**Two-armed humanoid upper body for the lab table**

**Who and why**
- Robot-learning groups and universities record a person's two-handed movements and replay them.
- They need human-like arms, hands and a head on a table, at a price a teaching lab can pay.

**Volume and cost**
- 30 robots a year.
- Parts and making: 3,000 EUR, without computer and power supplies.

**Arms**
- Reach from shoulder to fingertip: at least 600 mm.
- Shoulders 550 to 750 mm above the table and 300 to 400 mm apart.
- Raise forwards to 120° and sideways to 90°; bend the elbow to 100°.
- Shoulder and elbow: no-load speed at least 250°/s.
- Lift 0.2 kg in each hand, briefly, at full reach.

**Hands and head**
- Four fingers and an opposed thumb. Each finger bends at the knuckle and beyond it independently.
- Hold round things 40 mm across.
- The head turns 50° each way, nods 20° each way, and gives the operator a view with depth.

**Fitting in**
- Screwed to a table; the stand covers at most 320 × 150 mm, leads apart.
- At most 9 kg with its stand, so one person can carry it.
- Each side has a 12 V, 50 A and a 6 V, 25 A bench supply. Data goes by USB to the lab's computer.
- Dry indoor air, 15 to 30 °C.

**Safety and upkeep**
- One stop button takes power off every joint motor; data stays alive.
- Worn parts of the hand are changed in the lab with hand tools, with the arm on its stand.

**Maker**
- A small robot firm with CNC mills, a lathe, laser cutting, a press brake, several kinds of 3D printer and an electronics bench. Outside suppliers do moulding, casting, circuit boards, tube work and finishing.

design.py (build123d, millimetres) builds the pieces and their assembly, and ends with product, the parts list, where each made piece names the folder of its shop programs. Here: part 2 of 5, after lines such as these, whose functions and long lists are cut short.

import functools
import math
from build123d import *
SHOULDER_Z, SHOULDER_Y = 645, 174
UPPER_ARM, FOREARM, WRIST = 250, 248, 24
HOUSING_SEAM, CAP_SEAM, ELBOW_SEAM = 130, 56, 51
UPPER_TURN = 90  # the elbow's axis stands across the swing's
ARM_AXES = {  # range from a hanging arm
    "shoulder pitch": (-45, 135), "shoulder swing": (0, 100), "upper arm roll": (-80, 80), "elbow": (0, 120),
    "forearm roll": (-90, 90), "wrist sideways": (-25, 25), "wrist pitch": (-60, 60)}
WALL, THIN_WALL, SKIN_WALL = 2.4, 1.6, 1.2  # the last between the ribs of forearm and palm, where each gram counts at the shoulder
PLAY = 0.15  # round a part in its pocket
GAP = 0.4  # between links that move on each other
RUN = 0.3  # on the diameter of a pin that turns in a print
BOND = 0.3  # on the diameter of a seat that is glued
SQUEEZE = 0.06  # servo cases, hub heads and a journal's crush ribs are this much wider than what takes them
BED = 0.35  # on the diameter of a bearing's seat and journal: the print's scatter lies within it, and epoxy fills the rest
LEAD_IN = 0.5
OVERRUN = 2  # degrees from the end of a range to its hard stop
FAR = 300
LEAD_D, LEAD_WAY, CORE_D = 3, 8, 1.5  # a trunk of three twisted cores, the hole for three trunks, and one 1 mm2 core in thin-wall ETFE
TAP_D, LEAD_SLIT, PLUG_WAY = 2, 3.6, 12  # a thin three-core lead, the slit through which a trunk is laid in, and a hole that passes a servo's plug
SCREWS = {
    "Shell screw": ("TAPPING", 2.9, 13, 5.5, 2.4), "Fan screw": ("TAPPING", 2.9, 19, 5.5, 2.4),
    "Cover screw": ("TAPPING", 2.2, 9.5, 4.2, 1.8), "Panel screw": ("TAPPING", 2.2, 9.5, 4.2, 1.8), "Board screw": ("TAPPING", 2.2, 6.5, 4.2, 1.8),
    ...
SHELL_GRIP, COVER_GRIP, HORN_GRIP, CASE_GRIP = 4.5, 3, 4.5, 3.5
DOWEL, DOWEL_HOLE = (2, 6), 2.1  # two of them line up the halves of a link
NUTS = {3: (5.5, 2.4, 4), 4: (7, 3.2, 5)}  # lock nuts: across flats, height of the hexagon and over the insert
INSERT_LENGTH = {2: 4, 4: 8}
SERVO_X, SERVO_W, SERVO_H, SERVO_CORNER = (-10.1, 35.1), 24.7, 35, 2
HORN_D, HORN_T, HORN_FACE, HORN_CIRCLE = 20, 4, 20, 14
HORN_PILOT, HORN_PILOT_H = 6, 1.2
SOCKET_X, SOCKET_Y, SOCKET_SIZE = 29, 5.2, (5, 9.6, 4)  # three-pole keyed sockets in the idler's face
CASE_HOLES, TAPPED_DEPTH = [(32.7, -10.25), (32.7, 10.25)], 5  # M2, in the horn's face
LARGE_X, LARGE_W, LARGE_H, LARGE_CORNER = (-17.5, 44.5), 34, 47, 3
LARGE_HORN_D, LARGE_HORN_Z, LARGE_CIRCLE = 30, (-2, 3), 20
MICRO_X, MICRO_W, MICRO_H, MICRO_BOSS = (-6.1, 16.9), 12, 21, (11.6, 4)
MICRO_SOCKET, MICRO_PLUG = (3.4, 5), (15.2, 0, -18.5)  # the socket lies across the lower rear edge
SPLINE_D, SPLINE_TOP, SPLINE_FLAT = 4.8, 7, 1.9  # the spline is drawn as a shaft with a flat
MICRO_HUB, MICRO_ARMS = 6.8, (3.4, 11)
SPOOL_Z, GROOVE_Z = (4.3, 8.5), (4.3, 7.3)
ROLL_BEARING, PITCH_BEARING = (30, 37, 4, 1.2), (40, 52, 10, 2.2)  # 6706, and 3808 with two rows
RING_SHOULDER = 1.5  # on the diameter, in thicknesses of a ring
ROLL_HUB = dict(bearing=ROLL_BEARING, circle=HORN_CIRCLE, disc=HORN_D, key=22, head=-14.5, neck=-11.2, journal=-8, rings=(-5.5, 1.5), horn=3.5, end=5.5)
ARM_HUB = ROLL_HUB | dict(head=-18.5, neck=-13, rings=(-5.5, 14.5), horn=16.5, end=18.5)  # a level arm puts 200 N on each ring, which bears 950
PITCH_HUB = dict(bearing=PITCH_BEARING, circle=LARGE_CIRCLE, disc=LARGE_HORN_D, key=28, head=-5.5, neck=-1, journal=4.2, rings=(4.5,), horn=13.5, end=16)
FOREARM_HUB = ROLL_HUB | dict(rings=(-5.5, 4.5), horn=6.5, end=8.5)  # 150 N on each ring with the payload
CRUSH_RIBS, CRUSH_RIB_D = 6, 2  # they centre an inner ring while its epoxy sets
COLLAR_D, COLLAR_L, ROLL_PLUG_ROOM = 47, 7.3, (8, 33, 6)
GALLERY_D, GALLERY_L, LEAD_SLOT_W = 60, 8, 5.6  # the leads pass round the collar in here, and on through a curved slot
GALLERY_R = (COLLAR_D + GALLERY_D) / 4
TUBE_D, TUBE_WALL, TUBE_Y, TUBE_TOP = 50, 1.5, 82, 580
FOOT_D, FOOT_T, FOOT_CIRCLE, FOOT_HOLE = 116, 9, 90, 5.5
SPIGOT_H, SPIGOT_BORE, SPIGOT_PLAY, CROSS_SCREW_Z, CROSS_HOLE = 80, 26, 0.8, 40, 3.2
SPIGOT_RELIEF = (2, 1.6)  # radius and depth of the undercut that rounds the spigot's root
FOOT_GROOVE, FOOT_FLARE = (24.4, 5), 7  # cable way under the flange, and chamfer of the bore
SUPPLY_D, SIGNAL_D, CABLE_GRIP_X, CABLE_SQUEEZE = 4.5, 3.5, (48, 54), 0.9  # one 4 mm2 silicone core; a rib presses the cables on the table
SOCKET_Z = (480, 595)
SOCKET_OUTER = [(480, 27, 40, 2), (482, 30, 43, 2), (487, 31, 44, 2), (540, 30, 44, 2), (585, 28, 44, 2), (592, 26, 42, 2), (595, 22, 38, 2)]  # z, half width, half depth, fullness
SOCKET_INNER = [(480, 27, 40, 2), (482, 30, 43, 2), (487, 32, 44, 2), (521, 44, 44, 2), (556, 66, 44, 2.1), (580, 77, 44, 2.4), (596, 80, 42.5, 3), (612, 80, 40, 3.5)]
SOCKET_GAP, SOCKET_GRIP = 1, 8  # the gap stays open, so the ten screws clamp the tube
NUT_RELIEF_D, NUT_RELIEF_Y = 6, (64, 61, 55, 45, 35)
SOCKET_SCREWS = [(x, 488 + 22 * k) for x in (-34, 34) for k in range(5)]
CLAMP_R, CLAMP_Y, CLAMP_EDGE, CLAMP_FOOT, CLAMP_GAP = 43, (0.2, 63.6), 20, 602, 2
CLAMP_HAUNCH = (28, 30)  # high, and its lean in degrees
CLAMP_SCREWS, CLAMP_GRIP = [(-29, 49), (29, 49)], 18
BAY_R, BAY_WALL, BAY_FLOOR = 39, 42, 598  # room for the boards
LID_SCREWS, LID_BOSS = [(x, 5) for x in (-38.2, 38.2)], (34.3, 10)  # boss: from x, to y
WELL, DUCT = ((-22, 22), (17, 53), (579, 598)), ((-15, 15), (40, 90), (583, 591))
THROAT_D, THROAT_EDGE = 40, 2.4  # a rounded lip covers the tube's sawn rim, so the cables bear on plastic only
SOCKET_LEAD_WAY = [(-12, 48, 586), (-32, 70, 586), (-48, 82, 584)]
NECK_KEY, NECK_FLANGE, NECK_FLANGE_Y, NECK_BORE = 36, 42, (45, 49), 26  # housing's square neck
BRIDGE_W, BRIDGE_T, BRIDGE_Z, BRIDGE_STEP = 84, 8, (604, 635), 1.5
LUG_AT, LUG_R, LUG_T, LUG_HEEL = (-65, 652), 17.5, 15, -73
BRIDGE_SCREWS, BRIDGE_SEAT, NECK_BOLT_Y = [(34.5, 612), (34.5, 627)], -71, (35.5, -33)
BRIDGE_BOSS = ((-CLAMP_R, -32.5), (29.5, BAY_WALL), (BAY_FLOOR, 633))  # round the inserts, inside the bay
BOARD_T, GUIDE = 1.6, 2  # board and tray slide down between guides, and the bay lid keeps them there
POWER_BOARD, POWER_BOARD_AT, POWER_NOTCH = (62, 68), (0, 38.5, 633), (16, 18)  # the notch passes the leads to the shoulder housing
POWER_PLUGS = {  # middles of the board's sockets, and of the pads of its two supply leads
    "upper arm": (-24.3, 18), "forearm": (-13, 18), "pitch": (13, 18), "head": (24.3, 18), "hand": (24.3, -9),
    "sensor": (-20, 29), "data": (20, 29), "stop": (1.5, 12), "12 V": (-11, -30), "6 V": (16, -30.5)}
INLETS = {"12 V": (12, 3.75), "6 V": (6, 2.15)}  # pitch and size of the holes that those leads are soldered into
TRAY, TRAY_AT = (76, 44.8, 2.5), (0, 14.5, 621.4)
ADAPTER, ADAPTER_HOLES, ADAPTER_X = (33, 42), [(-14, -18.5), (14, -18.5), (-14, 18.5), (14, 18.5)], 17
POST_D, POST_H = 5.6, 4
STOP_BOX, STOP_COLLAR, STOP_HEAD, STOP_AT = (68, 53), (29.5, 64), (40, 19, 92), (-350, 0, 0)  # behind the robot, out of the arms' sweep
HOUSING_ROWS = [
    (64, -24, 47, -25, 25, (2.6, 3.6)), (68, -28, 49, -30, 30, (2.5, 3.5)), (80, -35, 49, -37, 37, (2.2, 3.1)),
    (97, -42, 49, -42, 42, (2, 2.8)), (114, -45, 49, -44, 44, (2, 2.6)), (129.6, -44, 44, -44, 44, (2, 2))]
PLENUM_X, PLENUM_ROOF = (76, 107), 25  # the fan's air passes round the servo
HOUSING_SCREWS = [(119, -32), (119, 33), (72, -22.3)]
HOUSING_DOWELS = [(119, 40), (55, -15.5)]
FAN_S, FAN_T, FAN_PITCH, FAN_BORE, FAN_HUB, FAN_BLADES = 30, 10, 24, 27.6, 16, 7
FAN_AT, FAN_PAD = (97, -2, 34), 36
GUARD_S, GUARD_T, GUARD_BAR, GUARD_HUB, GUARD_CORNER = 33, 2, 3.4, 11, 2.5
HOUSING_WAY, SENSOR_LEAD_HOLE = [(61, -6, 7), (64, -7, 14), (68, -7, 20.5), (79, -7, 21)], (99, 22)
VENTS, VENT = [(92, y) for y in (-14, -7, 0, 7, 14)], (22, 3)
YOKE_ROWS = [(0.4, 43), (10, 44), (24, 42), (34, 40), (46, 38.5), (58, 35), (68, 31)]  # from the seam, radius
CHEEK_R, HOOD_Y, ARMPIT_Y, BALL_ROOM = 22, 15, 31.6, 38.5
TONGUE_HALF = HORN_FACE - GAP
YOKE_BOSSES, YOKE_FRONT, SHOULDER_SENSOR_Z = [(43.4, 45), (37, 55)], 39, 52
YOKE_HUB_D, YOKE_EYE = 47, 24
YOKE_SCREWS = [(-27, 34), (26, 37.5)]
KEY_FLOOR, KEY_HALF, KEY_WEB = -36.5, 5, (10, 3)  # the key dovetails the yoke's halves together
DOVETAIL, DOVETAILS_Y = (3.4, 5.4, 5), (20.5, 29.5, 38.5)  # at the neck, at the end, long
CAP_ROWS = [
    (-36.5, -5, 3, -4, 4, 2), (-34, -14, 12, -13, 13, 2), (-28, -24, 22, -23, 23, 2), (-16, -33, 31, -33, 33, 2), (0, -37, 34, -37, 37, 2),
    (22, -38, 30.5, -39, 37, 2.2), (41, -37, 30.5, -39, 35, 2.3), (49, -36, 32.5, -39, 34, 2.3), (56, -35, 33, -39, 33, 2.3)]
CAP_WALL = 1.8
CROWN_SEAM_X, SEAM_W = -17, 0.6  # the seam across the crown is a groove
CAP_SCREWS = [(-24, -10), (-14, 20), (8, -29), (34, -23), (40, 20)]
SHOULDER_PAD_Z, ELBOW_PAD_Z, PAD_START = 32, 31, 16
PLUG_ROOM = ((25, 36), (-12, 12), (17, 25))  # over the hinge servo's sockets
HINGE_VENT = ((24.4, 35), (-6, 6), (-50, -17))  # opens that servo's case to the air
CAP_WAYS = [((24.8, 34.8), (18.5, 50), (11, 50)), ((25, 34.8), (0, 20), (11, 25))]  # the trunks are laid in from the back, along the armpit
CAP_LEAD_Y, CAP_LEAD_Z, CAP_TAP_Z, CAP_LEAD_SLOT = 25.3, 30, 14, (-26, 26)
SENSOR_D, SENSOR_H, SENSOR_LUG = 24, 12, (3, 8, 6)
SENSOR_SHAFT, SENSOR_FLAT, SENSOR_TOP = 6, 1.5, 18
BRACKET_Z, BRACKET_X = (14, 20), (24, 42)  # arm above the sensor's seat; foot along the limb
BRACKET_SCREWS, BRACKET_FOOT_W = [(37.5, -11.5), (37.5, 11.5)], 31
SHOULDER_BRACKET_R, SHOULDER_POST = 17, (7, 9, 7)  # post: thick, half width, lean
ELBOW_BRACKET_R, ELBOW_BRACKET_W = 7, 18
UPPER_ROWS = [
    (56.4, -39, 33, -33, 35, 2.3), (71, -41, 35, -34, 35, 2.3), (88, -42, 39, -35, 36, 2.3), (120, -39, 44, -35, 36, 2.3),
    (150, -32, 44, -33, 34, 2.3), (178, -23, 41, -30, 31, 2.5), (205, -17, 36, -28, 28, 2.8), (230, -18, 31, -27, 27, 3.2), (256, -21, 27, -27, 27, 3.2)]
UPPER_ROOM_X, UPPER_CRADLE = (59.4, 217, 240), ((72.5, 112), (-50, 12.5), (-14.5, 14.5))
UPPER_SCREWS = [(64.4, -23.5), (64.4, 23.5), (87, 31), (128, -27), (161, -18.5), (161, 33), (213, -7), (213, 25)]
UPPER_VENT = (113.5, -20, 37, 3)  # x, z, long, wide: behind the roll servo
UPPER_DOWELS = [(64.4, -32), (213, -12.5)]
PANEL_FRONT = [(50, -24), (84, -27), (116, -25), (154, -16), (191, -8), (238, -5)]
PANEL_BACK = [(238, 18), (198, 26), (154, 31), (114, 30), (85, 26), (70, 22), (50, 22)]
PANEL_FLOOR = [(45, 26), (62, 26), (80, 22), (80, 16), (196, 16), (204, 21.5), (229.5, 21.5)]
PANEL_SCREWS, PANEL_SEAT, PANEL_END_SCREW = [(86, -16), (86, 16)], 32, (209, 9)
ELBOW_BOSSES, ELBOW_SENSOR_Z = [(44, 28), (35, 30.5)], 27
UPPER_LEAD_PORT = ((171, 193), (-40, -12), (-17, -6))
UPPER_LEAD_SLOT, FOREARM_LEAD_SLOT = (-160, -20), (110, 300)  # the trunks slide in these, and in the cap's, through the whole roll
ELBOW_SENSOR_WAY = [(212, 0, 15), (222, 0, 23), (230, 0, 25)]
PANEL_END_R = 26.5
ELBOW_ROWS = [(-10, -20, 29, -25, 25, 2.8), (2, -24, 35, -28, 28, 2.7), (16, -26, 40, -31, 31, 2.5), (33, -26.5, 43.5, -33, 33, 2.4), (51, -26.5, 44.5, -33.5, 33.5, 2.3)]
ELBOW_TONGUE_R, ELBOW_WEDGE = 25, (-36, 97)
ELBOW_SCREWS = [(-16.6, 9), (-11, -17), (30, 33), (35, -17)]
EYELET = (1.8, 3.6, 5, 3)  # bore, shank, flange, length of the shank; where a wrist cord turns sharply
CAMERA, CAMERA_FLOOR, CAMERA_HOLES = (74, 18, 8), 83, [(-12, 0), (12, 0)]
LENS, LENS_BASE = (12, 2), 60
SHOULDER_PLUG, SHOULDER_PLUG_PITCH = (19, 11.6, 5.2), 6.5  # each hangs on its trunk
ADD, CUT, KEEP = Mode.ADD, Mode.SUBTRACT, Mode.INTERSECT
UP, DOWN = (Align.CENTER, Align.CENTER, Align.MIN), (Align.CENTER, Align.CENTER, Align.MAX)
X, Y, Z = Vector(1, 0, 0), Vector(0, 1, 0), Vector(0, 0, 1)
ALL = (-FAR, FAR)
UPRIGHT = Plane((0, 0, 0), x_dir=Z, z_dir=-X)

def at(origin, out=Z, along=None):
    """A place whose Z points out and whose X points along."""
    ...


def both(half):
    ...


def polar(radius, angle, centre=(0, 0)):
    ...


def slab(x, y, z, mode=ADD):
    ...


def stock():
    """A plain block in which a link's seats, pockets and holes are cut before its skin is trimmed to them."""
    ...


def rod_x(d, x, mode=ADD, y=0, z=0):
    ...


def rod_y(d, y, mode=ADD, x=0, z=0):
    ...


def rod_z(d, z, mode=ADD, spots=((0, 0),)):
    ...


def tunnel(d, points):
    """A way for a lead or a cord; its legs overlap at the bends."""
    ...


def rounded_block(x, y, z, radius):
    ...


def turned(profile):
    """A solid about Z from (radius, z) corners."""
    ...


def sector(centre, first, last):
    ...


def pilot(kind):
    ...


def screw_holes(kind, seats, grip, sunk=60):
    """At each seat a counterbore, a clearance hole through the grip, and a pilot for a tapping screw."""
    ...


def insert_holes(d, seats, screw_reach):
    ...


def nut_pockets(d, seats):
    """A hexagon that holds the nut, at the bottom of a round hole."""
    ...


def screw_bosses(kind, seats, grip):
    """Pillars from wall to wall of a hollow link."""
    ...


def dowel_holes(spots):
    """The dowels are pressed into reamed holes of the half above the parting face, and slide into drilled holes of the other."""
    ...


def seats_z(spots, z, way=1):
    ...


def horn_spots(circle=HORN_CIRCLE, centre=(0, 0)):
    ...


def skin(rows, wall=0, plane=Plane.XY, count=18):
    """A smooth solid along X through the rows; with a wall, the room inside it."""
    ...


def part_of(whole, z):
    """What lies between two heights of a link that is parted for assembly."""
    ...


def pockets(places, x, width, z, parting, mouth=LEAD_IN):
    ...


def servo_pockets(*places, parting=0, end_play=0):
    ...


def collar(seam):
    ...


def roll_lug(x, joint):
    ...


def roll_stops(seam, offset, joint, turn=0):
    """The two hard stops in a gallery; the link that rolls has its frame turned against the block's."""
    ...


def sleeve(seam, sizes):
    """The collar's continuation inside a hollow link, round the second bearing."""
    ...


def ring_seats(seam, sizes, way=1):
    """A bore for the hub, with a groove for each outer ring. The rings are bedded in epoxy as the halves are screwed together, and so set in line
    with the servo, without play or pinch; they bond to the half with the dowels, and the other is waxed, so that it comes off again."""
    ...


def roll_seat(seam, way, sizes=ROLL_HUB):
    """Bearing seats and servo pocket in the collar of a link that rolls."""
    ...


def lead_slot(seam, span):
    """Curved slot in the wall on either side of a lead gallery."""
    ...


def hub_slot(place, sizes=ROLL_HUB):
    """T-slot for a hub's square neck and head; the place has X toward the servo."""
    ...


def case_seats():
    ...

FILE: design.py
def hinge_block(form, wall, seam, offset, parting, pad_z, ways, seats, sizes, stops, slot=None, ribs=()):
    """Shoulder cap or elbow block: a hollow form with servo box, hub slot, lead gallery, roll stops and the bracket's seat."""
    hub_half = ROLL_BEARING[0] / 2 + WALL
    with BuildPart() as fill:
        slab((SERVO_X[0] - WALL, FAR), both(SERVO_W / 2 + WALL), ALL)
        slab((seam + sizes["head"] - WALL, FAR), (offset - hub_half, offset + hub_half), ALL)
        slab((seam - GALLERY_L - THIN_WALL, FAR), ALL, ALL)
        slab((PAD_START - THIN_WALL, FAR), both(BRACKET_FOOT_W / 2 + THIN_WALL), (HORN_FACE, FAR))
        screw_bosses("Shell screw", seats, SHELL_GRIP)
        for box in ribs:
            slab(*box, ALL)
    with BuildPart() as room:
        add(form(wall))
        add(fill.part, mode=CUT)
    with BuildPart() as block:
        add(form(0))
        slab(BRACKET_X, both(BRACKET_FOOT_W / 2), (HORN_FACE, pad_z))
        add(room.part, mode=CUT)
        with BuildPart(mode=KEEP):
            stock()
            slab((PAD_START, BRACKET_X[1] + RUN), both(BRACKET_FOOT_W / 2 + RUN), (pad_z, FAR), CUT)
            servo_pockets(Location(), parting=parting)
            rod_x(GALLERY_D, (seam - GALLERY_L, seam + 1), CUT, y=offset)
            add(stops)
            hub_slot(Pos(seam, offset, 0), sizes)
            add(rounded_block(*HINGE_VENT, 2), mode=CUT)
            for box in (PLUG_ROOM, *ways):
                slab(*box, CUT)
            if slot:
                lead_slot(seam - GALLERY_L - WALL, slot)
            screw_holes("Case screw", case_seats(), CASE_GRIP)
            screw_holes("Cover screw", seats_z(BRACKET_SCREWS, pad_z + COVER_GRIP), COVER_GRIP)
            screw_holes("Shell screw", seats, SHELL_GRIP)
    return block.part


def horn_seats(x, way):
    return seats_z(horn_spots(centre=(x, 0)), way * (HORN_FACE + HORN_GRIP), way)


def fork_holes(x, sensor_z, boss_z):
    """Holes of a fork that holds a servo by horn and idler, with the sensor's seat on its +Z cheek."""
    centre = [(x, 0)]
    rod_z(HORN_PILOT + 0.2, ALL, CUT, centre)
    for way in (1, -1):
        rod_z(HORN_D + 1, (way * (HORN_FACE + HORN_GRIP), way * FAR), CUT, centre)
        screw_holes("Horn screw", horn_seats(x, way), HORN_GRIP, sunk=0)
    seat = (SENSOR_D + BOND) / 2
    with Locations((x, 0)):
        add(turned([(0, sensor_z), (seat, sensor_z), (seat, boss_z - LEAD_IN), (seat + 2 * LEAD_IN, boss_z + LEAD_IN), (0, boss_z + LEAD_IN)]), mode=CUT)
    slab((x - CHEEK_R + 2, x), both(SENSOR_LUG[1] / 2 + PLAY), (sensor_z, FAR), CUT)


def gallery_point(x, angle, offset=0, radius=GALLERY_R):
    y, z = polar(radius, angle)
    return x, y + offset, z


# ======== Bought parts
def make_screw(kind):
    standard, d, length, head, high = SCREWS[kind]
    tip, point = (0.1 * d, 0.8 * d) if standard == "TAPPING" else (0.38 * d, 0.12 * d)
    rim, crown = {"ISO4762": (0.9, 0.45), "ISO7380": (0.25, 0.25)}.get(standard, (0.5, 0.32))
    with BuildPart() as screw:
        add(turned([(0, -length), (tip, -length), (d / 2, point - length), (d / 2, 0), (head / 2, 0), (head / 2, rim * high), (crown * head, high), (0, high)]))
        with BuildSketch(Plane.XY.offset(high)):
            if standard in ("ISO4762", "ISO7380"):
                RegularPolygon(0.36 * d, 6, major_radius=False)
            else:
                Rectangle(head / 2, d / 4)
                Rectangle(d / 4, head / 2)
        extrude(amount=-0.55 * high, mode=CUT)
    return screw.part


def make_nut(d):
    with BuildPart() as nut:
        with BuildSketch():
            RegularPolygon(NUTS[d][0] / 2, 6, major_radius=False)
        extrude(amount=NUTS[d][1])
        rod_z(NUTS[d][0] - GAP, NUTS[d][1:])
        Hole(d / 2)
    return nut.part


def make_insert(d):
    with BuildPart() as insert:
        Cylinder((d + 1) / 2, INSERT_LENGTH[d], align=DOWN)
        Hole(d / 2)
    return insert.part


def make_grooved_pin(d, length):
    """The three grooves at its trailing end are not drawn"""
    with BuildPart() as pin:
        Cylinder(d / 2, length, align=UP)
        chamfer(pin.edges().filter_by(GeomType.CIRCLE), d / 10)
    return pin.part


def make_coiled_pin(d, length):
    """Its two and a quarter coils are drawn as a tube"""
    with BuildPart() as pin:
        add(make_grooved_pin(d, length))
        Hole(0.31 * d)
    return pin.part


def make_dowel():
    with BuildPart() as dowel:
        Cylinder(DOWEL[0] / 2, DOWEL[1], align=UP)
        chamfer(dowel.edges().filter_by(GeomType.CIRCLE), RUN)
    return dowel.part


def make_cord_eyelet():
    bore, shank, flange, length = EYELET
    with BuildPart() as eyelet:
        rod_z(shank, (-length, 0))
        rod_z(flange, (0, 1))
        Hole(bore / 2)
        fillet(eyelet.edges().filter_by(GeomType.CIRCLE).group_by(SortBy.RADIUS)[0], 0.8)
    return eyelet.part


def make_bearing_ring(bearing, outer):
    """Balls and cage are drawn with the inner ring"""
    bore, outside, wide, thick = bearing
    with BuildPart() as ring:
        rod_z(outside if outer else bore + 2 * thick, (0, wide))
        if not outer:
            rod_z(outside - 2 * thick - 0.1, (LEAD_IN, wide - LEAD_IN))
        Hole(outside / 2 - thick if outer else bore / 2)
    return ring.part


def make_servo_case():
    with BuildPart() as case:
        add(rounded_block(SERVO_X, both(SERVO_W / 2), both(SERVO_H / 2), SERVO_CORNER))
        Hole(HORN_PILOT / 2 + 0.03)
        for way in (1, -1):
            rod_z(HORN_D + 0.1, (way * (HORN_FACE - HORN_T - 0.1), way * HORN_FACE), CUT)
        with Locations(*[(SOCKET_X, y, -SERVO_H / 2) for y in both(SOCKET_Y)]):
            Box(*SOCKET_SIZE, align=UP, mode=CUT)
        rod_z(SCREWS["Case screw"][1], (SERVO_H / 2 - TAPPED_DEPTH, FAR), CUT, CASE_HOLES)
    return case.part


def make_servo_output(idler=True):
    with BuildPart() as output:
        rod_z(HORN_PILOT, (-HORN_FACE - HORN_PILOT_H if idler else -SERVO_H / 2, HORN_FACE + HORN_PILOT_H))
        chamfer(output.edges().filter_by(GeomType.CIRCLE), LEAD_IN)
        for way in (1, -1) if idler else (1,):
            rod_z(HORN_D - 0.2, (way * (HORN_FACE - HORN_T), way * HORN_FACE))
        rod_z(SCREWS["Horn screw"][1], ALL, CUT, horn_spots())
    return output.part


def make_large_servo_case():
    with BuildPart() as case:
        add(rounded_block(LARGE_X, both(LARGE_W / 2), (-LARGE_H, 0), LARGE_CORNER))
        rod_z(LARGE_HORN_D + 1, (LARGE_HORN_Z[0] - 0.1, 0), CUT)
        rod_z(HORN_PILOT + 0.06, (-LARGE_H / 2, 0), CUT)
        with Locations(*[(-SOCKET_Y, y, -LARGE_H) for y in both(SOCKET_Y)]):
            Box(*SOCKET_SIZE, align=UP, mode=CUT)
    return case.part


def make_large_servo_output():
    with BuildPart() as output:
        rod_z(HORN_PILOT, (-LARGE_H / 2 + 0.1, LARGE_HORN_Z[1] + HORN_PILOT_H))
        rod_z(LARGE_HORN_D, LARGE_HORN_Z)
        rod_z(SCREWS["Horn screw"][1], ALL, CUT, horn_spots(LARGE_CIRCLE))
    return output.part


def make_micro_servo_case():
    with BuildPart() as case:
        slab(MICRO_X, both(MICRO_W / 2), (-MICRO_H, 0))
        rod_z(MICRO_BOSS[0], (0, MICRO_BOSS[1]))
        rod_z(SPLINE_D + 0.06, (-SPLINE_TOP, SPLINE_TOP), CUT)
        slab((MICRO_X[1] - MICRO_SOCKET[0], FAR), ALL, (-MICRO_H, MICRO_SOCKET[1] - MICRO_H), CUT)
    return case.part


def make_micro_servo_output():
    with BuildPart() as output:
        rod_z(SPLINE_D, (0.1 - SPLINE_TOP, SPLINE_TOP))
        slab((SPLINE_FLAT, FAR), ALL, (MICRO_BOSS[1], FAR), CUT)
        rod_z(SCREWS["Centre screw"][1], (2, SPLINE_TOP), CUT)
    return output.part


def make_micro_horn():
    with BuildPart() as horn:
        rod_z(MICRO_HUB, SPOOL_Z)
        with BuildSketch(Plane.XY.offset(GROOVE_Z[1])):
            SlotOverall(*MICRO_ARMS[::-1], rotation=90)
        extrude(amount=SPOOL_Z[1] - GROOVE_Z[1])
        with BuildPart(mode=CUT):
            rod_z(SPLINE_D + 0.04, (0, SPLINE_TOP))
            slab((SPLINE_FLAT + 0.02, FAR), ALL, ALL, CUT)
        rod_z(pilot("Centre screw"), ALL, CUT)
    return horn.part


def make_sensor_can():
    with BuildPart() as can:
        rod_z(SENSOR_D, (0, SENSOR_H))
        chamfer(can.edges().filter_by(GeomType.CIRCLE), LEAD_IN)
        rod_z(SENSOR_SHAFT + 4, (SENSOR_H, SENSOR_H + 1.5))
        slab((-SENSOR_D / 2 - SENSOR_LUG[0], 0), both(SENSOR_LUG[1] / 2), (0, SENSOR_LUG[2]))
        rod_z(SENSOR_SHAFT + 0.06, (2, FAR), CUT)
    return can.part


def make_sensor_shaft():
    with BuildPart() as shaft:
        rod_z(SENSOR_SHAFT, (2.1, SENSOR_TOP))
        slab((SENSOR_FLAT, FAR), ALL, (BRACKET_Z[0] - RUN, FAR), CUT)
        rod_z(SCREWS["Centre screw"][1], (SENSOR_TOP - 5, SENSOR_TOP), CUT)
    return shaft.part


def fan_spots(x=0, y=0):
    return [(x + u, y + v) for u in both(FAN_PITCH / 2) for v in both(FAN_PITCH / 2)]


def make_fan_frame():
    with BuildPart() as frame:
        add(rounded_block(both(FAN_S / 2), both(FAN_S / 2), (0, FAN_T), 2.5))
        Hole(FAN_BORE / 2)
        rod_z(FAN_HUB, (0, 1.8))
        with PolarLocations(FAN_S / 4, 3):
            Box(FAN_BORE / 2, 3.4, 1.8, align=UP)
        rod_z(3.2, ALL, CUT, fan_spots())
    return frame.part


def make_fan_rotor():
    with BuildPart() as rotor:
        rod_z(FAN_HUB, (1.8, FAN_T - LEAD_IN))
        with Locations((0, 0, FAN_T / 2 + 0.8)), PolarLocations(FAN_S / 3, FAN_BLADES):
            Box(5.6, 8, 0.8, rotation=(40, 0, 0))
    return rotor.part


def make_bus_adapter():
    with BuildPart() as adapter:
        add(rounded_block(both(ADAPTER[0] / 2), both(ADAPTER[1] / 2), (0, BOARD_T), 2))
        rod_z(2.6, ALL, CUT, ADAPTER_HOLES)
        with Locations(*[(x, ADAPTER[1] / 2 - 4, BOARD_T) for x in both(5.5)]):  # USB socket and bus socket
            Box(9, 8, 5, align=UP)
        with Locations((0, 0, BOARD_T)):  # serial converter
            Box(10, 6, 1.6, align=UP)
    return adapter.part


def make_camera():
    wide, high, deep = CAMERA
    with BuildPart() as camera:
        add(rounded_block(both(wide / 2), both(high / 2), (0, deep), 3))
        rod_z(LENS[0], (deep, deep + LENS[1]), spots=[(x, 0) for x in both(LENS_BASE / 2)])
        chamfer(camera.edges().group_by(Axis.Z)[-1], 1)
        rod_z(SCREWS["Case screw"][1], (0, TAPPED_DEPTH), CUT, CAMERA_HOLES)
    return camera.part


def make_plug(size):
    with BuildPart() as plug:
        Box(*size, align=(Align.MIN, Align.CENTER, Align.MIN))
        chamfer(plug.edges().filter_by(Axis.X).group_by(Axis.Z)[-1], size[2] / 4)
    return plug.part


def make_shoulder_plug():
    """A mated pair: the socket's shroud covers half of the plug."""
    long, wide, high = SHOULDER_PLUG
    with BuildPart() as pair:
        for way, less in ((1, 0), (-1, 2 * LEAD_IN)):
            with BuildSketch(Plane.YZ):
                SlotOverall(wide - less, high - less)
            extrude(amount=way * long / 2)
    return pair.part


def make_stop_box():
    with BuildPart() as box:
        add(rounded_block(both(STOP_BOX[0] / 2), both(STOP_BOX[0] / 2), (0, STOP_BOX[1]), 5))
        fillet(box.edges().group_by(Axis.Z)[-1], 2)
        rod_z(STOP_COLLAR[0], (STOP_BOX[1], STOP_COLLAR[1]))
    return box.part


def make_stop_head():
    d, high, top = STOP_HEAD
    with BuildPart() as head:
        rod_z(d, (top - high, top))
        fillet(head.edges().group_by(Axis.Z)[-1], high / 2)
        rod_z(0.45 * d, (STOP_COLLAR[1], top - high))
    return head.part


# ======== Stand
CROSS_SEATS = [at((way * TUBE_D / 2, 0, CROSS_SCREW_Z), X * way, Z) for way in (1, -1)]


def make_foot():
    spigot, bore, (radius, depth) = (TUBE_D - SPIGOT_PLAY) / 2 - TUBE_WALL, SPIGOT_BORE / 2, SPIGOT_RELIEF
    with BuildPart() as foot:
        with BuildSketch(Plane.XZ) as half:
            root = (spigot - depth, FOOT_T)
            Polygon((bore + FOOT_FLARE, 0), (FOOT_D / 2, 0), (FOOT_D / 2, FOOT_T), root, (root[0], FOOT_T + 1.5 * radius), (spigot, FOOT_T + 4 * radius),
                    (spigot, SPIGOT_H - 1), (spigot - 1, SPIGOT_H), (bore + FOOT_FLARE, SPIGOT_H), (bore, SPIGOT_H - FOOT_FLARE), (bore, FOOT_FLARE), align=None)
            fillet(half.vertices().sort_by_distance((*root, 0))[0], radius)
            chamfer(half.vertices().sort_by_distance((FOOT_D / 2, FOOT_T, 0))[0], 1.5)
        revolve(axis=Axis.Z)
        with Locations((0, 0, FOOT_T)), PolarLocations(FOOT_CIRCLE / 2, 4, 45):
            CounterSinkHole(FOOT_HOLE / 2, FOOT_HOLE, counter_sink_angle=90)
        with BuildPart(mode=CUT):
            slab((0, FAR), both(FOOT_GROOVE[0] / 2), (0, FOOT_GROOVE[1]))
            slab(CABLE_GRIP_X, ALL, (CABLE_SQUEEZE * SIGNAL_D, FAR), CUT)
            slab(CABLE_GRIP_X, both(SUPPLY_D + PLAY), (0, CABLE_SQUEEZE * SUPPLY_D))
        screw_holes("Foot screw", CROSS_SEATS, 0, sunk=0)  # blind, so that no point reaches the cables in the bore
    return foot.part


def make_tube():
    with BuildPart() as tube:
        rod_z(TUBE_D, (FOOT_T, TUBE_TOP))
        rod_z(TUBE_D - 2 * TUBE_WALL, (0, TUBE_TOP), CUT)
        rod_x(CROSS_HOLE, ALL, CUT, z=CROSS_SCREW_Z)
    return tube.part


# ======== Girdle
SOCKET_HEADS = [at((x, TUBE_Y + SOCKET_GRIP, z), Y, X) for x, z in SOCKET_SCREWS]
SOCKET_NUTS = [at((x, TUBE_Y - SOCKET_GRIP, z), -Y, X) for x, z in SOCKET_SCREWS]
CLAMP_TOP = SHOULDER_Z - CLAMP_GAP / 2
CLAMP_INSERTS, CLAMP_SEATS = seats_z(CLAMP_SCREWS, CLAMP_TOP), seats_z(CLAMP_SCREWS, CLAMP_TOP + CLAMP_GRIP)
BRIDGE_INSERTS = [at((-CLAMP_R, y, z), -X, Z) for y, z in BRIDGE_SCREWS]
BRIDGE_SEATS = [at((BRIDGE_SEAT, way * y, z), -X, Z) for y, z in BRIDGE_SCREWS for way in (1, -1)]
POWER_PLACE, TRAY_PLACE = at(POWER_BOARD_AT, -Y, X), at(TRAY_AT, -Y, X)


def on_board(place, holes, z=BOARD_T):
    return [place * Pos(x, y, z) for x, y in holes]


def socket_skin(rows):
    return skin([(z, TUBE_Y - wide, TUBE_Y + wide, -deep, deep, full) for z, wide, deep, full in rows], plane=UPRIGHT, count=30)


def tube_seat():
    """Bore for the tube, and the duct that takes its cables through a throat to the well."""
    throat, floor = THROAT_D / 2, DUCT[2][0]
    with BuildPart() as duct:
        with BuildSketch(Plane.XZ.offset(-TUBE_Y)) as half:
            Polygon((0, TUBE_TOP - 1), (throat, TUBE_TOP - 1), (throat, floor), (TUBE_Y, floor), (TUBE_Y, DUCT[2][1]), (0, DUCT[2][1]), align=None)
            fillet(half.vertices().sort_by_distance((throat, floor, 0))[0], THROAT_EDGE)
        revolve(axis=Axis((0, TUBE_Y, 0), Z))
        slab(*DUCT[:2], (0, SHOULDER_Z), KEEP)
    rod_z(TUBE_D, (0, TUBE_TOP), CUT, [(0, TUBE_Y)])
    add(duct.part, mode=CUT)


def neck_seat():
    """Square seat with a groove for the neck of the shoulder housing."""
    for size, y in ((NECK_KEY, (NECK_FLANGE_Y[0], TUBE_Y)), (NECK_FLANGE + GAP, NECK_FLANGE_Y)):
        slab(both(size / 2), (y[0] - PLAY, y[1]), (SHOULDER_Z - size / 2, SHOULDER_Z + size / 2), CUT)
    rod_y(NECK_BORE, (BAY_WALL - 1, TUBE_Y), CUT, z=SHOULDER_Z)


CARDS = [(POWER_PLACE, (*POWER_BOARD, BOARD_T)), (TRAY_PLACE, TRAY)]
LID_SEATS = seats_z([(x, way * y) for x, y in LID_SCREWS for way in (1, -1)], CLAMP_TOP + COVER_GRIP)


def card_guides(z):
    """Ribs on the bay's walls that reach over the edges of power board and tray, and the bosses of the lid's screws."""
    for way in (1, -1):
        for place, (wide, _, thick) in CARDS:
            slab((way * (wide / 2 - GUIDE), way * FAR), (place.position.Y - thick - PLAY - GUIDE, place.position.Y + PLAY + GUIDE), z, CUT)
        slab((way * LID_BOSS[0], way * FAR), both(LID_BOSS[1]), z, CUT)


def make_socket_shell():
    with BuildPart() as shell:
        add(socket_skin(SOCKET_OUTER))
        slab(ALL, (0, TUBE_Y + SOCKET_GAP / 2), (0, SHOULDER_Z), CUT)
        tube_seat()
        tunnel(LEAD_WAY, SOCKET_LEAD_WAY)
        screw_holes("Socket screw", SOCKET_HEADS, 2 * SOCKET_GRIP)
    return shell.part


@functools.cache
def make_left_socket():
    with BuildPart() as column:
        add(rounded_block(both(CLAMP_R), both(CLAMP_Y[1]), (CLAMP_FOOT, CLAMP_TOP), CLAMP_EDGE))
        extrude(column.faces().sort_by(Axis.Z)[0], amount=CLAMP_HAUNCH[0], taper=CLAMP_HAUNCH[1])
    with BuildPart() as housing_room:
        slab(ALL, (CLAMP_Y[1] - CLAMP_EDGE + 2, FAR), (SOCKET_Z[1], SHOULDER_Z))
        add(rounded_block(both(CLAMP_R), both(CLAMP_Y[1]), (SOCKET_Z[0], SHOULDER_Z), CLAMP_EDGE), mode=CUT)
    with BuildPart() as bay:
        slab(both(BAY_R), (0, BAY_WALL), (BAY_FLOOR, SHOULDER_Z))
        card_guides((BAY_FLOOR, SHOULDER_Z))
        slab(*BRIDGE_BOSS, CUT)
        for place, (wide, high, thick) in CARDS:
            with Locations(place * Pos(0, -high / 2, thick / 2)):
                Box(wide + GAP, FAR, thick + 2 * PLAY, align=(Align.CENTER, Align.MIN, Align.CENTER))
    with BuildPart() as socket:
        add(socket_skin(SOCKET_INNER))
        add(housing_room.part, mode=CUT)
        add(column.part)
        slab(ALL, (CLAMP_Y[0], TUBE_Y - SOCKET_GAP / 2), (0, SHOULDER_Z), KEEP)
        tube_seat()
        add(bay.part, mode=CUT)
        slab(*WELL, CUT)
        tunnel(LEAD_WAY, SOCKET_LEAD_WAY)
        with BuildSketch(Plane.XY.offset(SOCKET_LEAD_WAY[0][2])):  # the trunks are laid into their way from the parting face
            Polygon(*[spot[:2] for spot in SOCKET_LEAD_WAY], (SOCKET_LEAD_WAY[0][0], TUBE_Y), align=None)
        extrude(amount=LEAD_SLIT / 2, both=True, mode=CUT)
        neck_seat()
        screw_holes("Panel screw", LID_SEATS, COVER_GRIP, sunk=0)
        screw_holes("Socket screw", SOCKET_HEADS, 2 * SOCKET_GRIP)
        nut_pockets(3, SOCKET_NUTS)
        for (x, z), y in zip(SOCKET_SCREWS, 2 * NUT_RELIEF_Y):  # a cross hole takes off the feather edge where the nut's hole leaves the flank
            rod_x(NUT_RELIEF_D, (x, 2 * x), CUT, y, z)
        insert_holes(4, CLAMP_INSERTS + BRIDGE_INSERTS, 9)
    return socket.part


def make_clamp_cap():
    with BuildPart() as cap:
        rod_y(2 * CLAMP_R, CLAMP_Y, z=SHOULDER_Z)
        fillet(cap.edges().filter_by(GeomType.CIRCLE).sort_by(Axis.Y)[-1], CLAMP_EDGE)
        slab(ALL, ALL, (0, CLAMP_TOP + CLAMP_GAP), CUT)
        slab(ALL, (0, BAY_WALL), (0, 2 * SHOULDER_Z), CUT)
        neck_seat()
        screw_holes("Clamp screw", CLAMP_SEATS, CLAMP_GRIP)
    return cap.part


def make_bay_lid():
    """With the neck tipped back on its bolt it comes off, and the boards lift out."""
    with BuildPart() as room:
        rod_y(2 * BAY_R, (0, BAY_WALL), z=SHOULDER_Z)
        card_guides((0, 2 * SHOULDER_Z))
        for place, (wide, high, thick) in CARDS:
            with Locations(place * Pos(0, 0, thick / 2)):
                Box(wide + GAP, high + 2 * RUN, thick + 4 * GUIDE)
        mirror(about=Plane.XZ)
    with BuildPart() as lid:
        rod_y(2 * CLAMP_R, both(BAY_WALL - RUN), z=SHOULDER_Z)
        slab(ALL, ALL, (0, CLAMP_TOP), CUT)
        add(room.part, mode=CUT)
        rod_z(PLUG_WAY, (SHOULDER_Z, 2 * SHOULDER_Z), CUT)
        screw_holes("Panel screw", LID_SEATS, COVER_GRIP)
    return lid.part


NECK_BOLT_SEAT, NECK_NUT_SEAT = (at((LUG_AT[0], y, LUG_AT[1]), Y * y, X) for y in NECK_BOLT_Y)

def make_bridge():
    with BuildPart() as bridge:
        slab((-CLAMP_R - BRIDGE_T, -CLAMP_R), both(BRIDGE_W / 2 + BRIDGE_STEP), BRIDGE_Z)
        slab((LUG_HEEL + 4, -CLAMP_R), both(BRIDGE_W / 2), (BRIDGE_Z[0], BRIDGE_Z[0] + WALL))
        with BuildSketch(Plane.XZ.offset(-BRIDGE_W / 2), Plane.XZ.offset(BRIDGE_W / 2 - LUG_T)):
            with BuildLine():
                Polyline(polar(LUG_R, 190, LUG_AT), (LUG_HEEL, BRIDGE_Z[0]), (LUG_AT[0] + LUG_R, BRIDGE_Z[0]), polar(LUG_R, 0, LUG_AT))
                CenterArc(LUG_AT, LUG_R, 0, 190)
            make_face()
        extrude(amount=LUG_T, dir=-Y)
        screw_holes("Bridge screw", BRIDGE_SEATS, -BRIDGE_SEAT - CLAMP_R)
        screw_holes("Neck bolt", [NECK_BOLT_SEAT], BRIDGE_W)
        nut_pockets(4, [NECK_NUT_SEAT])
    return bridge.part


def make_power_board():
    with BuildPart() as board:
        with BuildSketch():
            Rectangle(*POWER_BOARD)
            with Locations((0, POWER_BOARD[1] / 2)):
                Rectangle(*POWER_NOTCH, align=(Align.CENTER, Align.MAX), mode=CUT)
            for name, (pitch, d) in INLETS.items():
                with Locations(POWER_PLUGS[name]), GridLocations(pitch, 0, 2, 1):
                    Circle(d / 2, mode=CUT)
        extrude(amount=BOARD_T)
    return board.part


TRAY_ADAPTERS = [Pos(x, 0, TRAY[2] + POST_H) for x in both(ADAPTER_X)]


def make_adapter_tray():
    with BuildPart() as tray:
        Box(*TRAY, align=UP)
        chamfer(tray.edges().filter_by(Axis.Z).group_by(Axis.Y)[0], 1)
        for place in TRAY_ADAPTERS:
            with Locations(*on_board(place, ADAPTER_HOLES, 0)):
                Cylinder(POST_D / 2, POST_H + 1, align=DOWN)
            screw_holes("Board screw", on_board(place, ADAPTER_HOLES), BOARD_T, sunk=0)
    return tray.part


# ======== Shoulder
LARGE_PLACE = at((HOUSING_SEAM - PITCH_HUB["horn"] - LARGE_HORN_Z[1], 0, 0), X, Y)
HOUSING_SEATS = seats_z(HOUSING_SCREWS, SHELL_GRIP)
FAN_SEATS = seats_z(fan_spots(*FAN_AT[:2]), FAN_AT[2] + FAN_T + GUARD_T)


def fan_block(size, z, radius):
    return rounded_block(*[(c - size / 2, c + size / 2) for c in FAN_AT[:2]], z, radius)


@functools.cache
def shoulder_housing():
    fan_z = FAN_AT[2]
    with BuildPart() as plenum:
        add(skin(HOUSING_ROWS, 3))
        slab(PLENUM_X, (-FAR, LARGE_X[1] - 6), (-FAR, PLENUM_ROOF), KEEP)
    with BuildPart() as housing:
        add(skin(HOUSING_ROWS))
        add(plenum.part, mode=CUT)
        add(fan_block(FAN_PAD, (PLENUM_ROOF, fan_z + FAN_T), 3))
        slab((NECK_FLANGE_Y[0], HOUSING_ROWS[1][0]), both(NECK_KEY / 2), both(NECK_KEY / 2))
        slab(NECK_FLANGE_Y, both(NECK_FLANGE / 2), both(NECK_FLANGE / 2))
        with BuildPart(mode=KEEP):
            stock()
            rod_x(NECK_BORE, (0, PLENUM_X[0]), CUT)
            pockets([LARGE_PLACE], LARGE_X, LARGE_W - SQUEEZE, (-LARGE_H - PLAY, PLAY), 0)
            ring_seats(HOUSING_SEAM, PITCH_HUB, -1)
            dowel_holes(HOUSING_DOWELS)
            add(fan_block(FAN_S + GAP, (fan_z, FAR), 2), mode=CUT)
            rod_z(FAN_BORE, (0, FAR), CUT, [FAN_AT[:2]])
            with BuildSketch():
                with Locations(*VENTS):
                    SlotOverall(*VENT)
            extrude(amount=-FAR, mode=CUT)
            tunnel(LEAD_D + 2, HOUSING_WAY)
            rod_z(LEAD_D + 1, (0, FAR), CUT, [SENSOR_LEAD_HOLE])
            rod_z(PLUG_WAY, (0, PLENUM_ROOF + 2 * TAP_D), CUT, [SENSOR_LEAD_HOLE])  # room for the lead's bend
            screw_holes("Fan screw", FAN_SEATS, FAN_T + GUARD_T, sunk=0)
            screw_holes("Shell screw", HOUSING_SEATS, SHELL_GRIP)
    return housing.part


@functools.cache
def make_left_housing_back():
    return part_of(shoulder_housing(), (0, FAR))


@functools.cache
def make_left_housing_front():
    return part_of(shoulder_housing(), (-FAR, 0))


def make_fan_guard():
    with BuildPart() as guard:
        with BuildSketch() as plan:
            RectangleRounded(GUARD_S, GUARD_S, 3)
            Circle(FAN_BORE / 2, mode=CUT)
            Circle(GUARD_HUB / 2)
            for angle in both(45):
                Rectangle(GUARD_S, GUARD_BAR, rotation=angle)
            fillet([corner for window in plan.face().inner_wires() for corner in window.vertices()], GUARD_CORNER)
        extrude(amount=GUARD_T)
        screw_holes("Fan screw", seats_z(fan_spots(), GUARD_T), GUARD_T, sunk=0)
    return guard.part


def hub_seats(sizes):
    return [at((sizes["horn"] - HORN_GRIP, y, z), -X, Z) for y, z in horn_spots(sizes["circle"])]


def hub(sizes):
    """A recess for the horn, a journal with crush ribs, a collar for the rings to stop on, and a T-head for the link on the other side."""
    bore, _, wide, ring = sizes["bearing"]
    key, radius, start = sizes["key"] + SQUEEZE, bore / 2, sizes["journal"] + RUN
    with BuildPart() as rib:
        rod_x(CRUSH_RIB_D, (start + LEAD_IN, sizes["end"] - LEAD_IN), y=(bore + SQUEEZE - CRUSH_RIB_D) / 2)
        chamfer(rib.edges().filter_by(GeomType.CIRCLE), LEAD_IN)
    with BuildPart() as journal:
        rod_x(bore - BED, (start, sizes["end"]))
        chamfer(journal.edges().filter_by(GeomType.CIRCLE), RUN)
        add([rib.part.rotate(Axis.X, 360 * (k + 0.5) / CRUSH_RIBS) for k in range(CRUSH_RIBS)])
        rod_x(bore + RING_SHOULDER * ring, (sizes["rings"][0] + wide, (*sizes["rings"], sizes["end"])[1]))
    with BuildPart() as body:
        with BuildSketch(Plane.YZ.offset(sizes["head"] - SQUEEZE / 2)):
            Circle(radius - LEAD_IN)  # head and neck pass the bearing
            Rectangle(FAR, key, mode=KEEP)
        extrude(amount=sizes["neck"] - sizes["head"] + SQUEEZE)
        ends = body.edges().group_by(Axis.X)
        chamfer(ends[0] + ends[-1], LEAD_IN)
        with BuildSketch(Plane.YZ.offset(start)) as neck:
            Rectangle(key, key)
            chamfer(neck.vertices(), WALL)
        extrude(amount=sizes["neck"] - start - 1)
        add(journal.part)
        rod_x(sizes["disc"] + 1, (sizes["horn"], FAR), CUT)
        rod_x(HORN_PILOT + 0.2, (sizes["horn"] - HORN_PILOT_H - GAP, FAR), CUT)
        screw_holes("Horn screw", hub_seats(sizes), HORN_GRIP)
    return body.part


def make_pitch_hub():
    return hub(PITCH_HUB)


def make_arm_hub():
    return hub(ARM_HUB)


def make_forearm_hub():
    return hub(FOREARM_HUB)


def make_roll_hub():
    return hub(ROLL_HUB)


YOKE_SEAM = SHOULDER_Y - HOUSING_SEAM
PITCH_HUB_PLACE = at((0, YOKE_SEAM, 0), Z, Y)
YOKE_SEATS = seats_z(YOKE_SCREWS, SHELL_GRIP)


@functools.cache
def yoke():
    with BuildPart() as ball_room:
        Sphere(BALL_ROOM, rotation=(0, 0, -90))
        for way in (1, -1):
            slab(both(CHEEK_R), ALL, (way * HORN_FACE, way * FAR), CUT)
    with BuildPart() as fork:
        add(skin([(x, -r, r, -r, r, 2) for x, r in YOKE_ROWS], plane=Plane((0, YOKE_SEAM, 0), x_dir=-Y, z_dir=Z), count=10))
        with BuildSketch():  # hood, cheek and armpit
            with BuildLine():
                Polyline((CHEEK_R, 0), (CHEEK_R, ARMPIT_Y), (FAR, ARMPIT_Y), (FAR, FAR), (-FAR, FAR), (-FAR, HOOD_Y), (-CHEEK_R, HOOD_Y), (-CHEEK_R, 0))
                CenterArc((0, 0), CHEEK_R, 180, 180)
            make_face()
        extrude(amount=FAR, both=True, mode=KEEP)
        add(ball_room.part, mode=CUT)
        for d, top in YOKE_BOSSES:
            rod_z(d, (HORN_FACE + 1, top))
        rod_z(YOKE_BOSSES[0][0], (-YOKE_FRONT, -HORN_FACE - 1))
        rod_y(PITCH_BEARING[0] + 4, (YOKE_SEAM - 1, YOKE_SEAM + PITCH_HUB["journal"]))
        rod_y(YOKE_HUB_D, (YOKE_SEAM - 1, YOKE_SEAM + PITCH_HUB["journal"] - 1))
        with BuildPart(mode=KEEP):
            stock()
            rod_y(YOKE_EYE, (0, YOKE_SEAM), CUT)
            hub_slot(PITCH_HUB_PLACE, PITCH_HUB)
            fork_holes(0, SHOULDER_SENSOR_Z, YOKE_BOSSES[-1][1])
            slab((CHEEK_R / 2, FAR), (0, ARMPIT_Y), both(HORN_FACE), CUT)
            screw_holes("Shell screw", YOKE_SEATS, SHELL_GRIP)
    return fork.part


def key_room(play):
    """A strip with dovetails on the yoke's crest, and a web that the upper yoke screw passes through."""
    (neck, end, long), (x, y) = DOVETAIL, YOKE_SCREWS[0]
    with BuildPart() as room:
        with BuildSketch(Plane.YZ.offset(KEY_FLOOR)):
            Rectangle(FAR, 2 * (KEY_HALF + play))
            tail = [(neck / 2 + play, KEY_HALF), (end / 2 + play, KEY_HALF + long + play)]
            with Locations(*[(at_y, 0) for at_y in DOVETAILS_Y]), PolarLocations(0, 2):
                Polygon(*tail, *[(-u, v) for u, v in tail[::-1]], align=None)
        extrude(amount=FAR, dir=-X)
        half = KEY_WEB[0] / 2 + play
        slab((KEY_FLOOR, x + half), (y - half, y + half), both(KEY_WEB[1] / 2))
    return room.part


def yoke_half(z):
    with BuildPart() as half:
        add(part_of(yoke(), z))
        add(key_room(0.25), mode=CUT)
    return half.part


@functools.cache
def make_left_yoke_back():
    return yoke_half((0, FAR))


@functools.cache
def make_left_yoke_front():
    return yoke_half((-FAR, 0))


def make_yoke_key():
    with BuildPart() as key:
        add(yoke())
        add(key_room(0), mode=KEEP)
        rod_z(SCREWS["Shell screw"][1] + GAP, ALL, CUT, YOKE_SCREWS[:1])
    return key.part


LID_Z = ROLL_HUB["key"] / 2
CAP_SEATS = seats_z(CAP_SCREWS, LID_Z + SHELL_GRIP)


def cap_form(wall):
    """The cap's outside or, with a wall, its inside."""
    room, last = CHEEK_R + 0.6 + wall, 90 + ARM_AXES["shoulder swing"][1] + OVERRUN
    with BuildPart() as cap:
        add(skin(CAP_ROWS[1:] if wall else CAP_ROWS, wall))
        with BuildSketch(Plane.XY.offset(TONGUE_HALF - wall), Plane.XY.offset(wall - TONGUE_HALF - FAR)):  # the cheeks' sweep; its edges are the hard stops
            with BuildLine():
                Polyline((room, 0), (room, FAR), (-FAR, FAR), polar(FAR, last, polar(room, last + 90)), polar(room, last + 90))
                CenterArc((0, 0), room, last + 90, 270 - last)
            make_face()
        extrude(amount=FAR, dir=Z, mode=CUT)
    return cap.part


@functools.cache
def shoulder_cap():
    stops = roll_stops(CAP_SEAM, 0, "upper arm roll", UPPER_TURN)
    return hinge_block(cap_form, CAP_WALL, CAP_SEAM, 0, LID_Z, SHOULDER_PAD_Z, CAP_WAYS, CAP_SEATS, ARM_HUB, stops, CAP_LEAD_SLOT)


@functools.cache
def make_left_shoulder_cap():
    with BuildPart() as cap:
        add(part_of(shoulder_cap(), (-FAR, LID_Z)))
        with BuildPart(mode=CUT):
            slab((CROWN_SEAM_X, CROWN_SEAM_X + SEAM_W), (-FAR, 0), ALL)
            slab((CAP_ROWS[2][0], CAP_SEAM - 1), (-FAR, 0), (LID_Z - SEAM_W, FAR))
            add(skin(CAP_ROWS[1:], SEAM_W), mode=CUT)
    return cap.part


@functools.cache
def make_left_shoulder_lid():
    return part_of(shoulder_cap(), (LID_Z, FAR))


def bracket_ends(pad_z, sensor_z):
    """Foot and D-shaped shaft socket of a sensor bracket."""
    add(rounded_block(BRACKET_X, both(BRACKET_FOOT_W / 2), (pad_z, pad_z + COVER_GRIP), 4))
    with BuildPart() as socket:
        rod_z(SENSOR_SHAFT + 0.1, (sensor_z, sensor_z + SENSOR_TOP))
        slab((SENSOR_FLAT + 0.05, FAR), ALL, ALL, CUT)
    add(socket.part, mode=CUT)
    screw_holes("Centre screw", [Pos(0, 0, sensor_z + BRACKET_Z[1])], BRACKET_Z[1] - SENSOR_TOP, sunk=0)
    screw_holes("Cover screw", seats_z(BRACKET_SCREWS, pad_z + COVER_GRIP), COVER_GRIP)


def make_shoulder_bracket():
    low, high = (SHOULDER_SENSOR_Z + z for z in BRACKET_Z)
    thick, half, lean = SHOULDER_POST
    foot = BRACKET_X[0]
    with BuildPart() as bracket:
        with BuildSketch(Plane.XY.offset(SHOULDER_PAD_Z)) as plan:
            with BuildLine():
                Polyline(polar(SHOULDER_BRACKET_R, -80), (foot + thick, -half), (foot + thick, half), polar(SHOULDER_BRACKET_R, 80))
                CenterArc((0, 0), SHOULDER_BRACKET_R, 80, 200)
            make_face()
            fillet(plan.vertices().group_by(Axis.X)[-1], 3)
        extrude(amount=high - SHOULDER_PAD_Z, dir=Z)
        chamfer(bracket.edges().group_by(Axis.Z)[-1], 1.5)
        with BuildSketch(Plane.XZ) as side:
            knee = YOKE_BOSSES[0][1]
            Polygon((-FAR, low), (foot - lean, low), (foot, knee), (foot, 0), (foot + thick + 1, 0), (foot + thick + 1, SHOULDER_PAD_Z), (foot + thick - lean - 1, high + 1), (-FAR, high + 1), align=None)
            fillet(side.vertices().group_by(Axis.Y)[-1].sort_by(Axis.X)[-1], thick)
        extrude(amount=FAR, both=True, mode=KEEP)
        bracket_ends(SHOULDER_PAD_Z, SHOULDER_SENSOR_Z)
    return bracket.part


def make_elbow_bracket():
    low, high = (ELBOW_SENSOR_Z + z for z in BRACKET_Z)
    with BuildPart() as bracket:
        with BuildSketch(Plane.XZ) as side:
            Polygon((-ELBOW_BRACKET_R, low), (SENSOR_D / 2 + 1, low), (BRACKET_X[0], ELBOW_PAD_Z + COVER_GRIP), (BRACKET_X[0], ELBOW_PAD_Z),
                    (BRACKET_X[1], ELBOW_PAD_Z), (BRACKET_X[1] - 2, ELBOW_PAD_Z + 5), (ELBOW_BRACKET_R, high), (-ELBOW_BRACKET_R, high), align=None)
            fillet([side.vertices().sort_by(Axis.X)[k] for k in (2, -2)], ELBOW_BRACKET_R)
        extrude(amount=ELBOW_BRACKET_W, both=True)
        with BuildSketch():
            with BuildLine():
                Polyline((0, -ELBOW_BRACKET_R), (BRACKET_X[1], -ELBOW_BRACKET_W / 2), (BRACKET_X[1], ELBOW_BRACKET_W / 2), (0, ELBOW_BRACKET_R))
                ThreePointArc((0, ELBOW_BRACKET_R), (RUN - ELBOW_BRACKET_R, 0), (0, -ELBOW_BRACKET_R))
            make_face()
        extrude(amount=FAR, both=True, mode=KEEP)
        bracket_ends(ELBOW_PAD_Z, ELBOW_SENSOR_Z)
    return bracket.part


# ======== Upper arm and elbow
UPPER_SEATS = seats_z(UPPER_SCREWS, -SHELL_GRIP, -1)
PANEL_SEATS = seats_z(PANEL_SCREWS, PANEL_SEAT)
PANEL_END_SEAT = seats_z([PANEL_END_SCREW], PANEL_FLOOR[-1][1] - 2, -1)


@functools.cache
def upper_arm():
    swept = ELBOW_WEDGE[0] - ARM_AXES["elbow"][1] - OVERRUN, ELBOW_WEDGE[1] + OVERRUN
    with BuildPart() as fill:
        add(sector((UPPER_ARM - 2, 2), *swept))
        rod_z(2 * (ELBOW_TONGUE_R + WALL + GAP), ALL, spots=[(UPPER_ARM, 0)])
        slab((UPPER_ROOM_X[1], FAR), ALL, (-FAR, 1 - HORN_FACE))
        slab(*UPPER_CRADLE)
        sleeve(CAP_SEAM, ARM_HUB)
        for sx, sy in UPPER_SCREWS:
            slab((sx - 5, sx + 5), (sy - math.copysign(4.5, sy), math.copysign(FAR, sy)), (-SHELL_GRIP, 11))
        rod_z(8, (SERVO_W / 2, FAR), spots=PANEL_SCREWS)
        slab((PANEL_SCREWS[0][0] - 4, PANEL_SCREWS[0][0] + 4), ALL, (0, UPPER_CRADLE[2][1]))
        slab((PANEL_FLOOR[-2][0], FAR), ALL, (PANEL_FLOOR[-1][1] - 2, FAR))
    with BuildPart() as room:
        add(skin(UPPER_ROWS, THIN_WALL))
        slab(UPPER_ROOM_X[::2], ALL, ALL, KEEP)
        add(fill.part, mode=CUT)
    with BuildPart() as arm:
        add(skin(UPPER_ROWS))
        collar(CAP_SEAM)
        roll_lug((CAP_SEAM - COLLAR_L, CAP_SEAM - GAP), "upper arm roll")
        add(sector((UPPER_ARM, 0), *swept), mode=CUT)  # its faces are the hard stops
        for d, top in ELBOW_BOSSES:
            rod_z(d, both(top), spots=[(UPPER_ARM, 0)])
        rod_z(2 * ELBOW_TONGUE_R + 1.6, both(HORN_FACE), CUT, [(UPPER_ARM, 0)])
        add(room.part, mode=CUT)
        with BuildPart(mode=KEEP):
            stock()
            roll_seat(CAP_SEAM, -Y, ARM_HUB)
            dowel_holes(UPPER_DOWELS)
            fork_holes(UPPER_ARM, ELBOW_SENSOR_Z, ELBOW_BOSSES[-1][1])
            slab(*UPPER_LEAD_PORT, CUT)
            with BuildSketch(Plane.XZ), Locations(UPPER_VENT[:2]):
                SlotOverall(*UPPER_VENT[2:])
            extrude(amount=FAR, dir=Y, mode=CUT)
            tunnel(LEAD_D, ELBOW_SENSOR_WAY + [(UPPER_ARM - SENSOR_D / 2 - 4, 0, ELBOW_SENSOR_Z + 2)])
            lead_slot(CAP_SEAM, UPPER_LEAD_SLOT)
            screw_holes("Shell screw", UPPER_SEATS, SHELL_GRIP)
            screw_holes("Panel screw", PANEL_SEATS, COVER_GRIP)
            screw_holes("Board screw", PANEL_END_SEAT, 2)  # reached through the inner half
    return arm.part


def panel_room(play):
    with BuildPart() as room:
        with BuildSketch():
            with BuildLine():
                front = Spline(*[(x, y - play) for x, y in PANEL_FRONT])
                back = Spline(*[(x, y + play) for x, y in PANEL_BACK])
                Line(front @ 1, back @ 0)
                Line(back @ 1, front @ 0)
            make_face()
            with Locations((UPPER_ARM, 0)):
                Circle(PANEL_END_R - play, mode=CUT)
        extrude(amount=FAR, dir=Z)
        with BuildSketch(Plane.XZ):
            Polygon(*PANEL_FLOOR, (PANEL_FLOOR[-1][0], FAR / 2), (PANEL_FLOOR[0][0], FAR / 2), align=None)
        extrude(amount=FAR, both=True, mode=KEEP)
        rod_z(9 - 2 * play, (0, PANEL_SEAT - COVER_GRIP), CUT, PANEL_SCREWS)
    return room.part


@functools.cache
def make_left_upper_arm_outer():
    with BuildPart() as half:
        add(part_of(upper_arm(), (0, FAR)))
        add(panel_room(0.25), mode=CUT)
    return half.part


@functools.cache
def make_left_upper_arm_inner():
    return part_of(upper_arm(), (-FAR, 0))


@functools.cache
def make_left_arm_panel():
    with BuildPart() as panel:
        add(upper_arm())
        add(panel_room(0), mode=KEEP)
    return panel.part


ELBOW_SEATS = seats_z(ELBOW_SCREWS, SHELL_GRIP - LID_Z)


def elbow_form(wall):
    """The block's outside or, with a wall, its inside."""
    with BuildPart() as block:
        add(skin(ELBOW_ROWS, wall, count=10))
        add(sector(polar(1.1 * wall, sum(ELBOW_WEDGE) / 2), *ELBOW_WEDGE), mode=KEEP)
        for way in (1, -1):
            rod_z(2 * (CHEEK_R + 0.6 + wall), (way * (TONGUE_HALF - wall), way * FAR), CUT)
        rod_z(2 * (ELBOW_TONGUE_R - wall), both(TONGUE_HALF - wall))
    return block.part
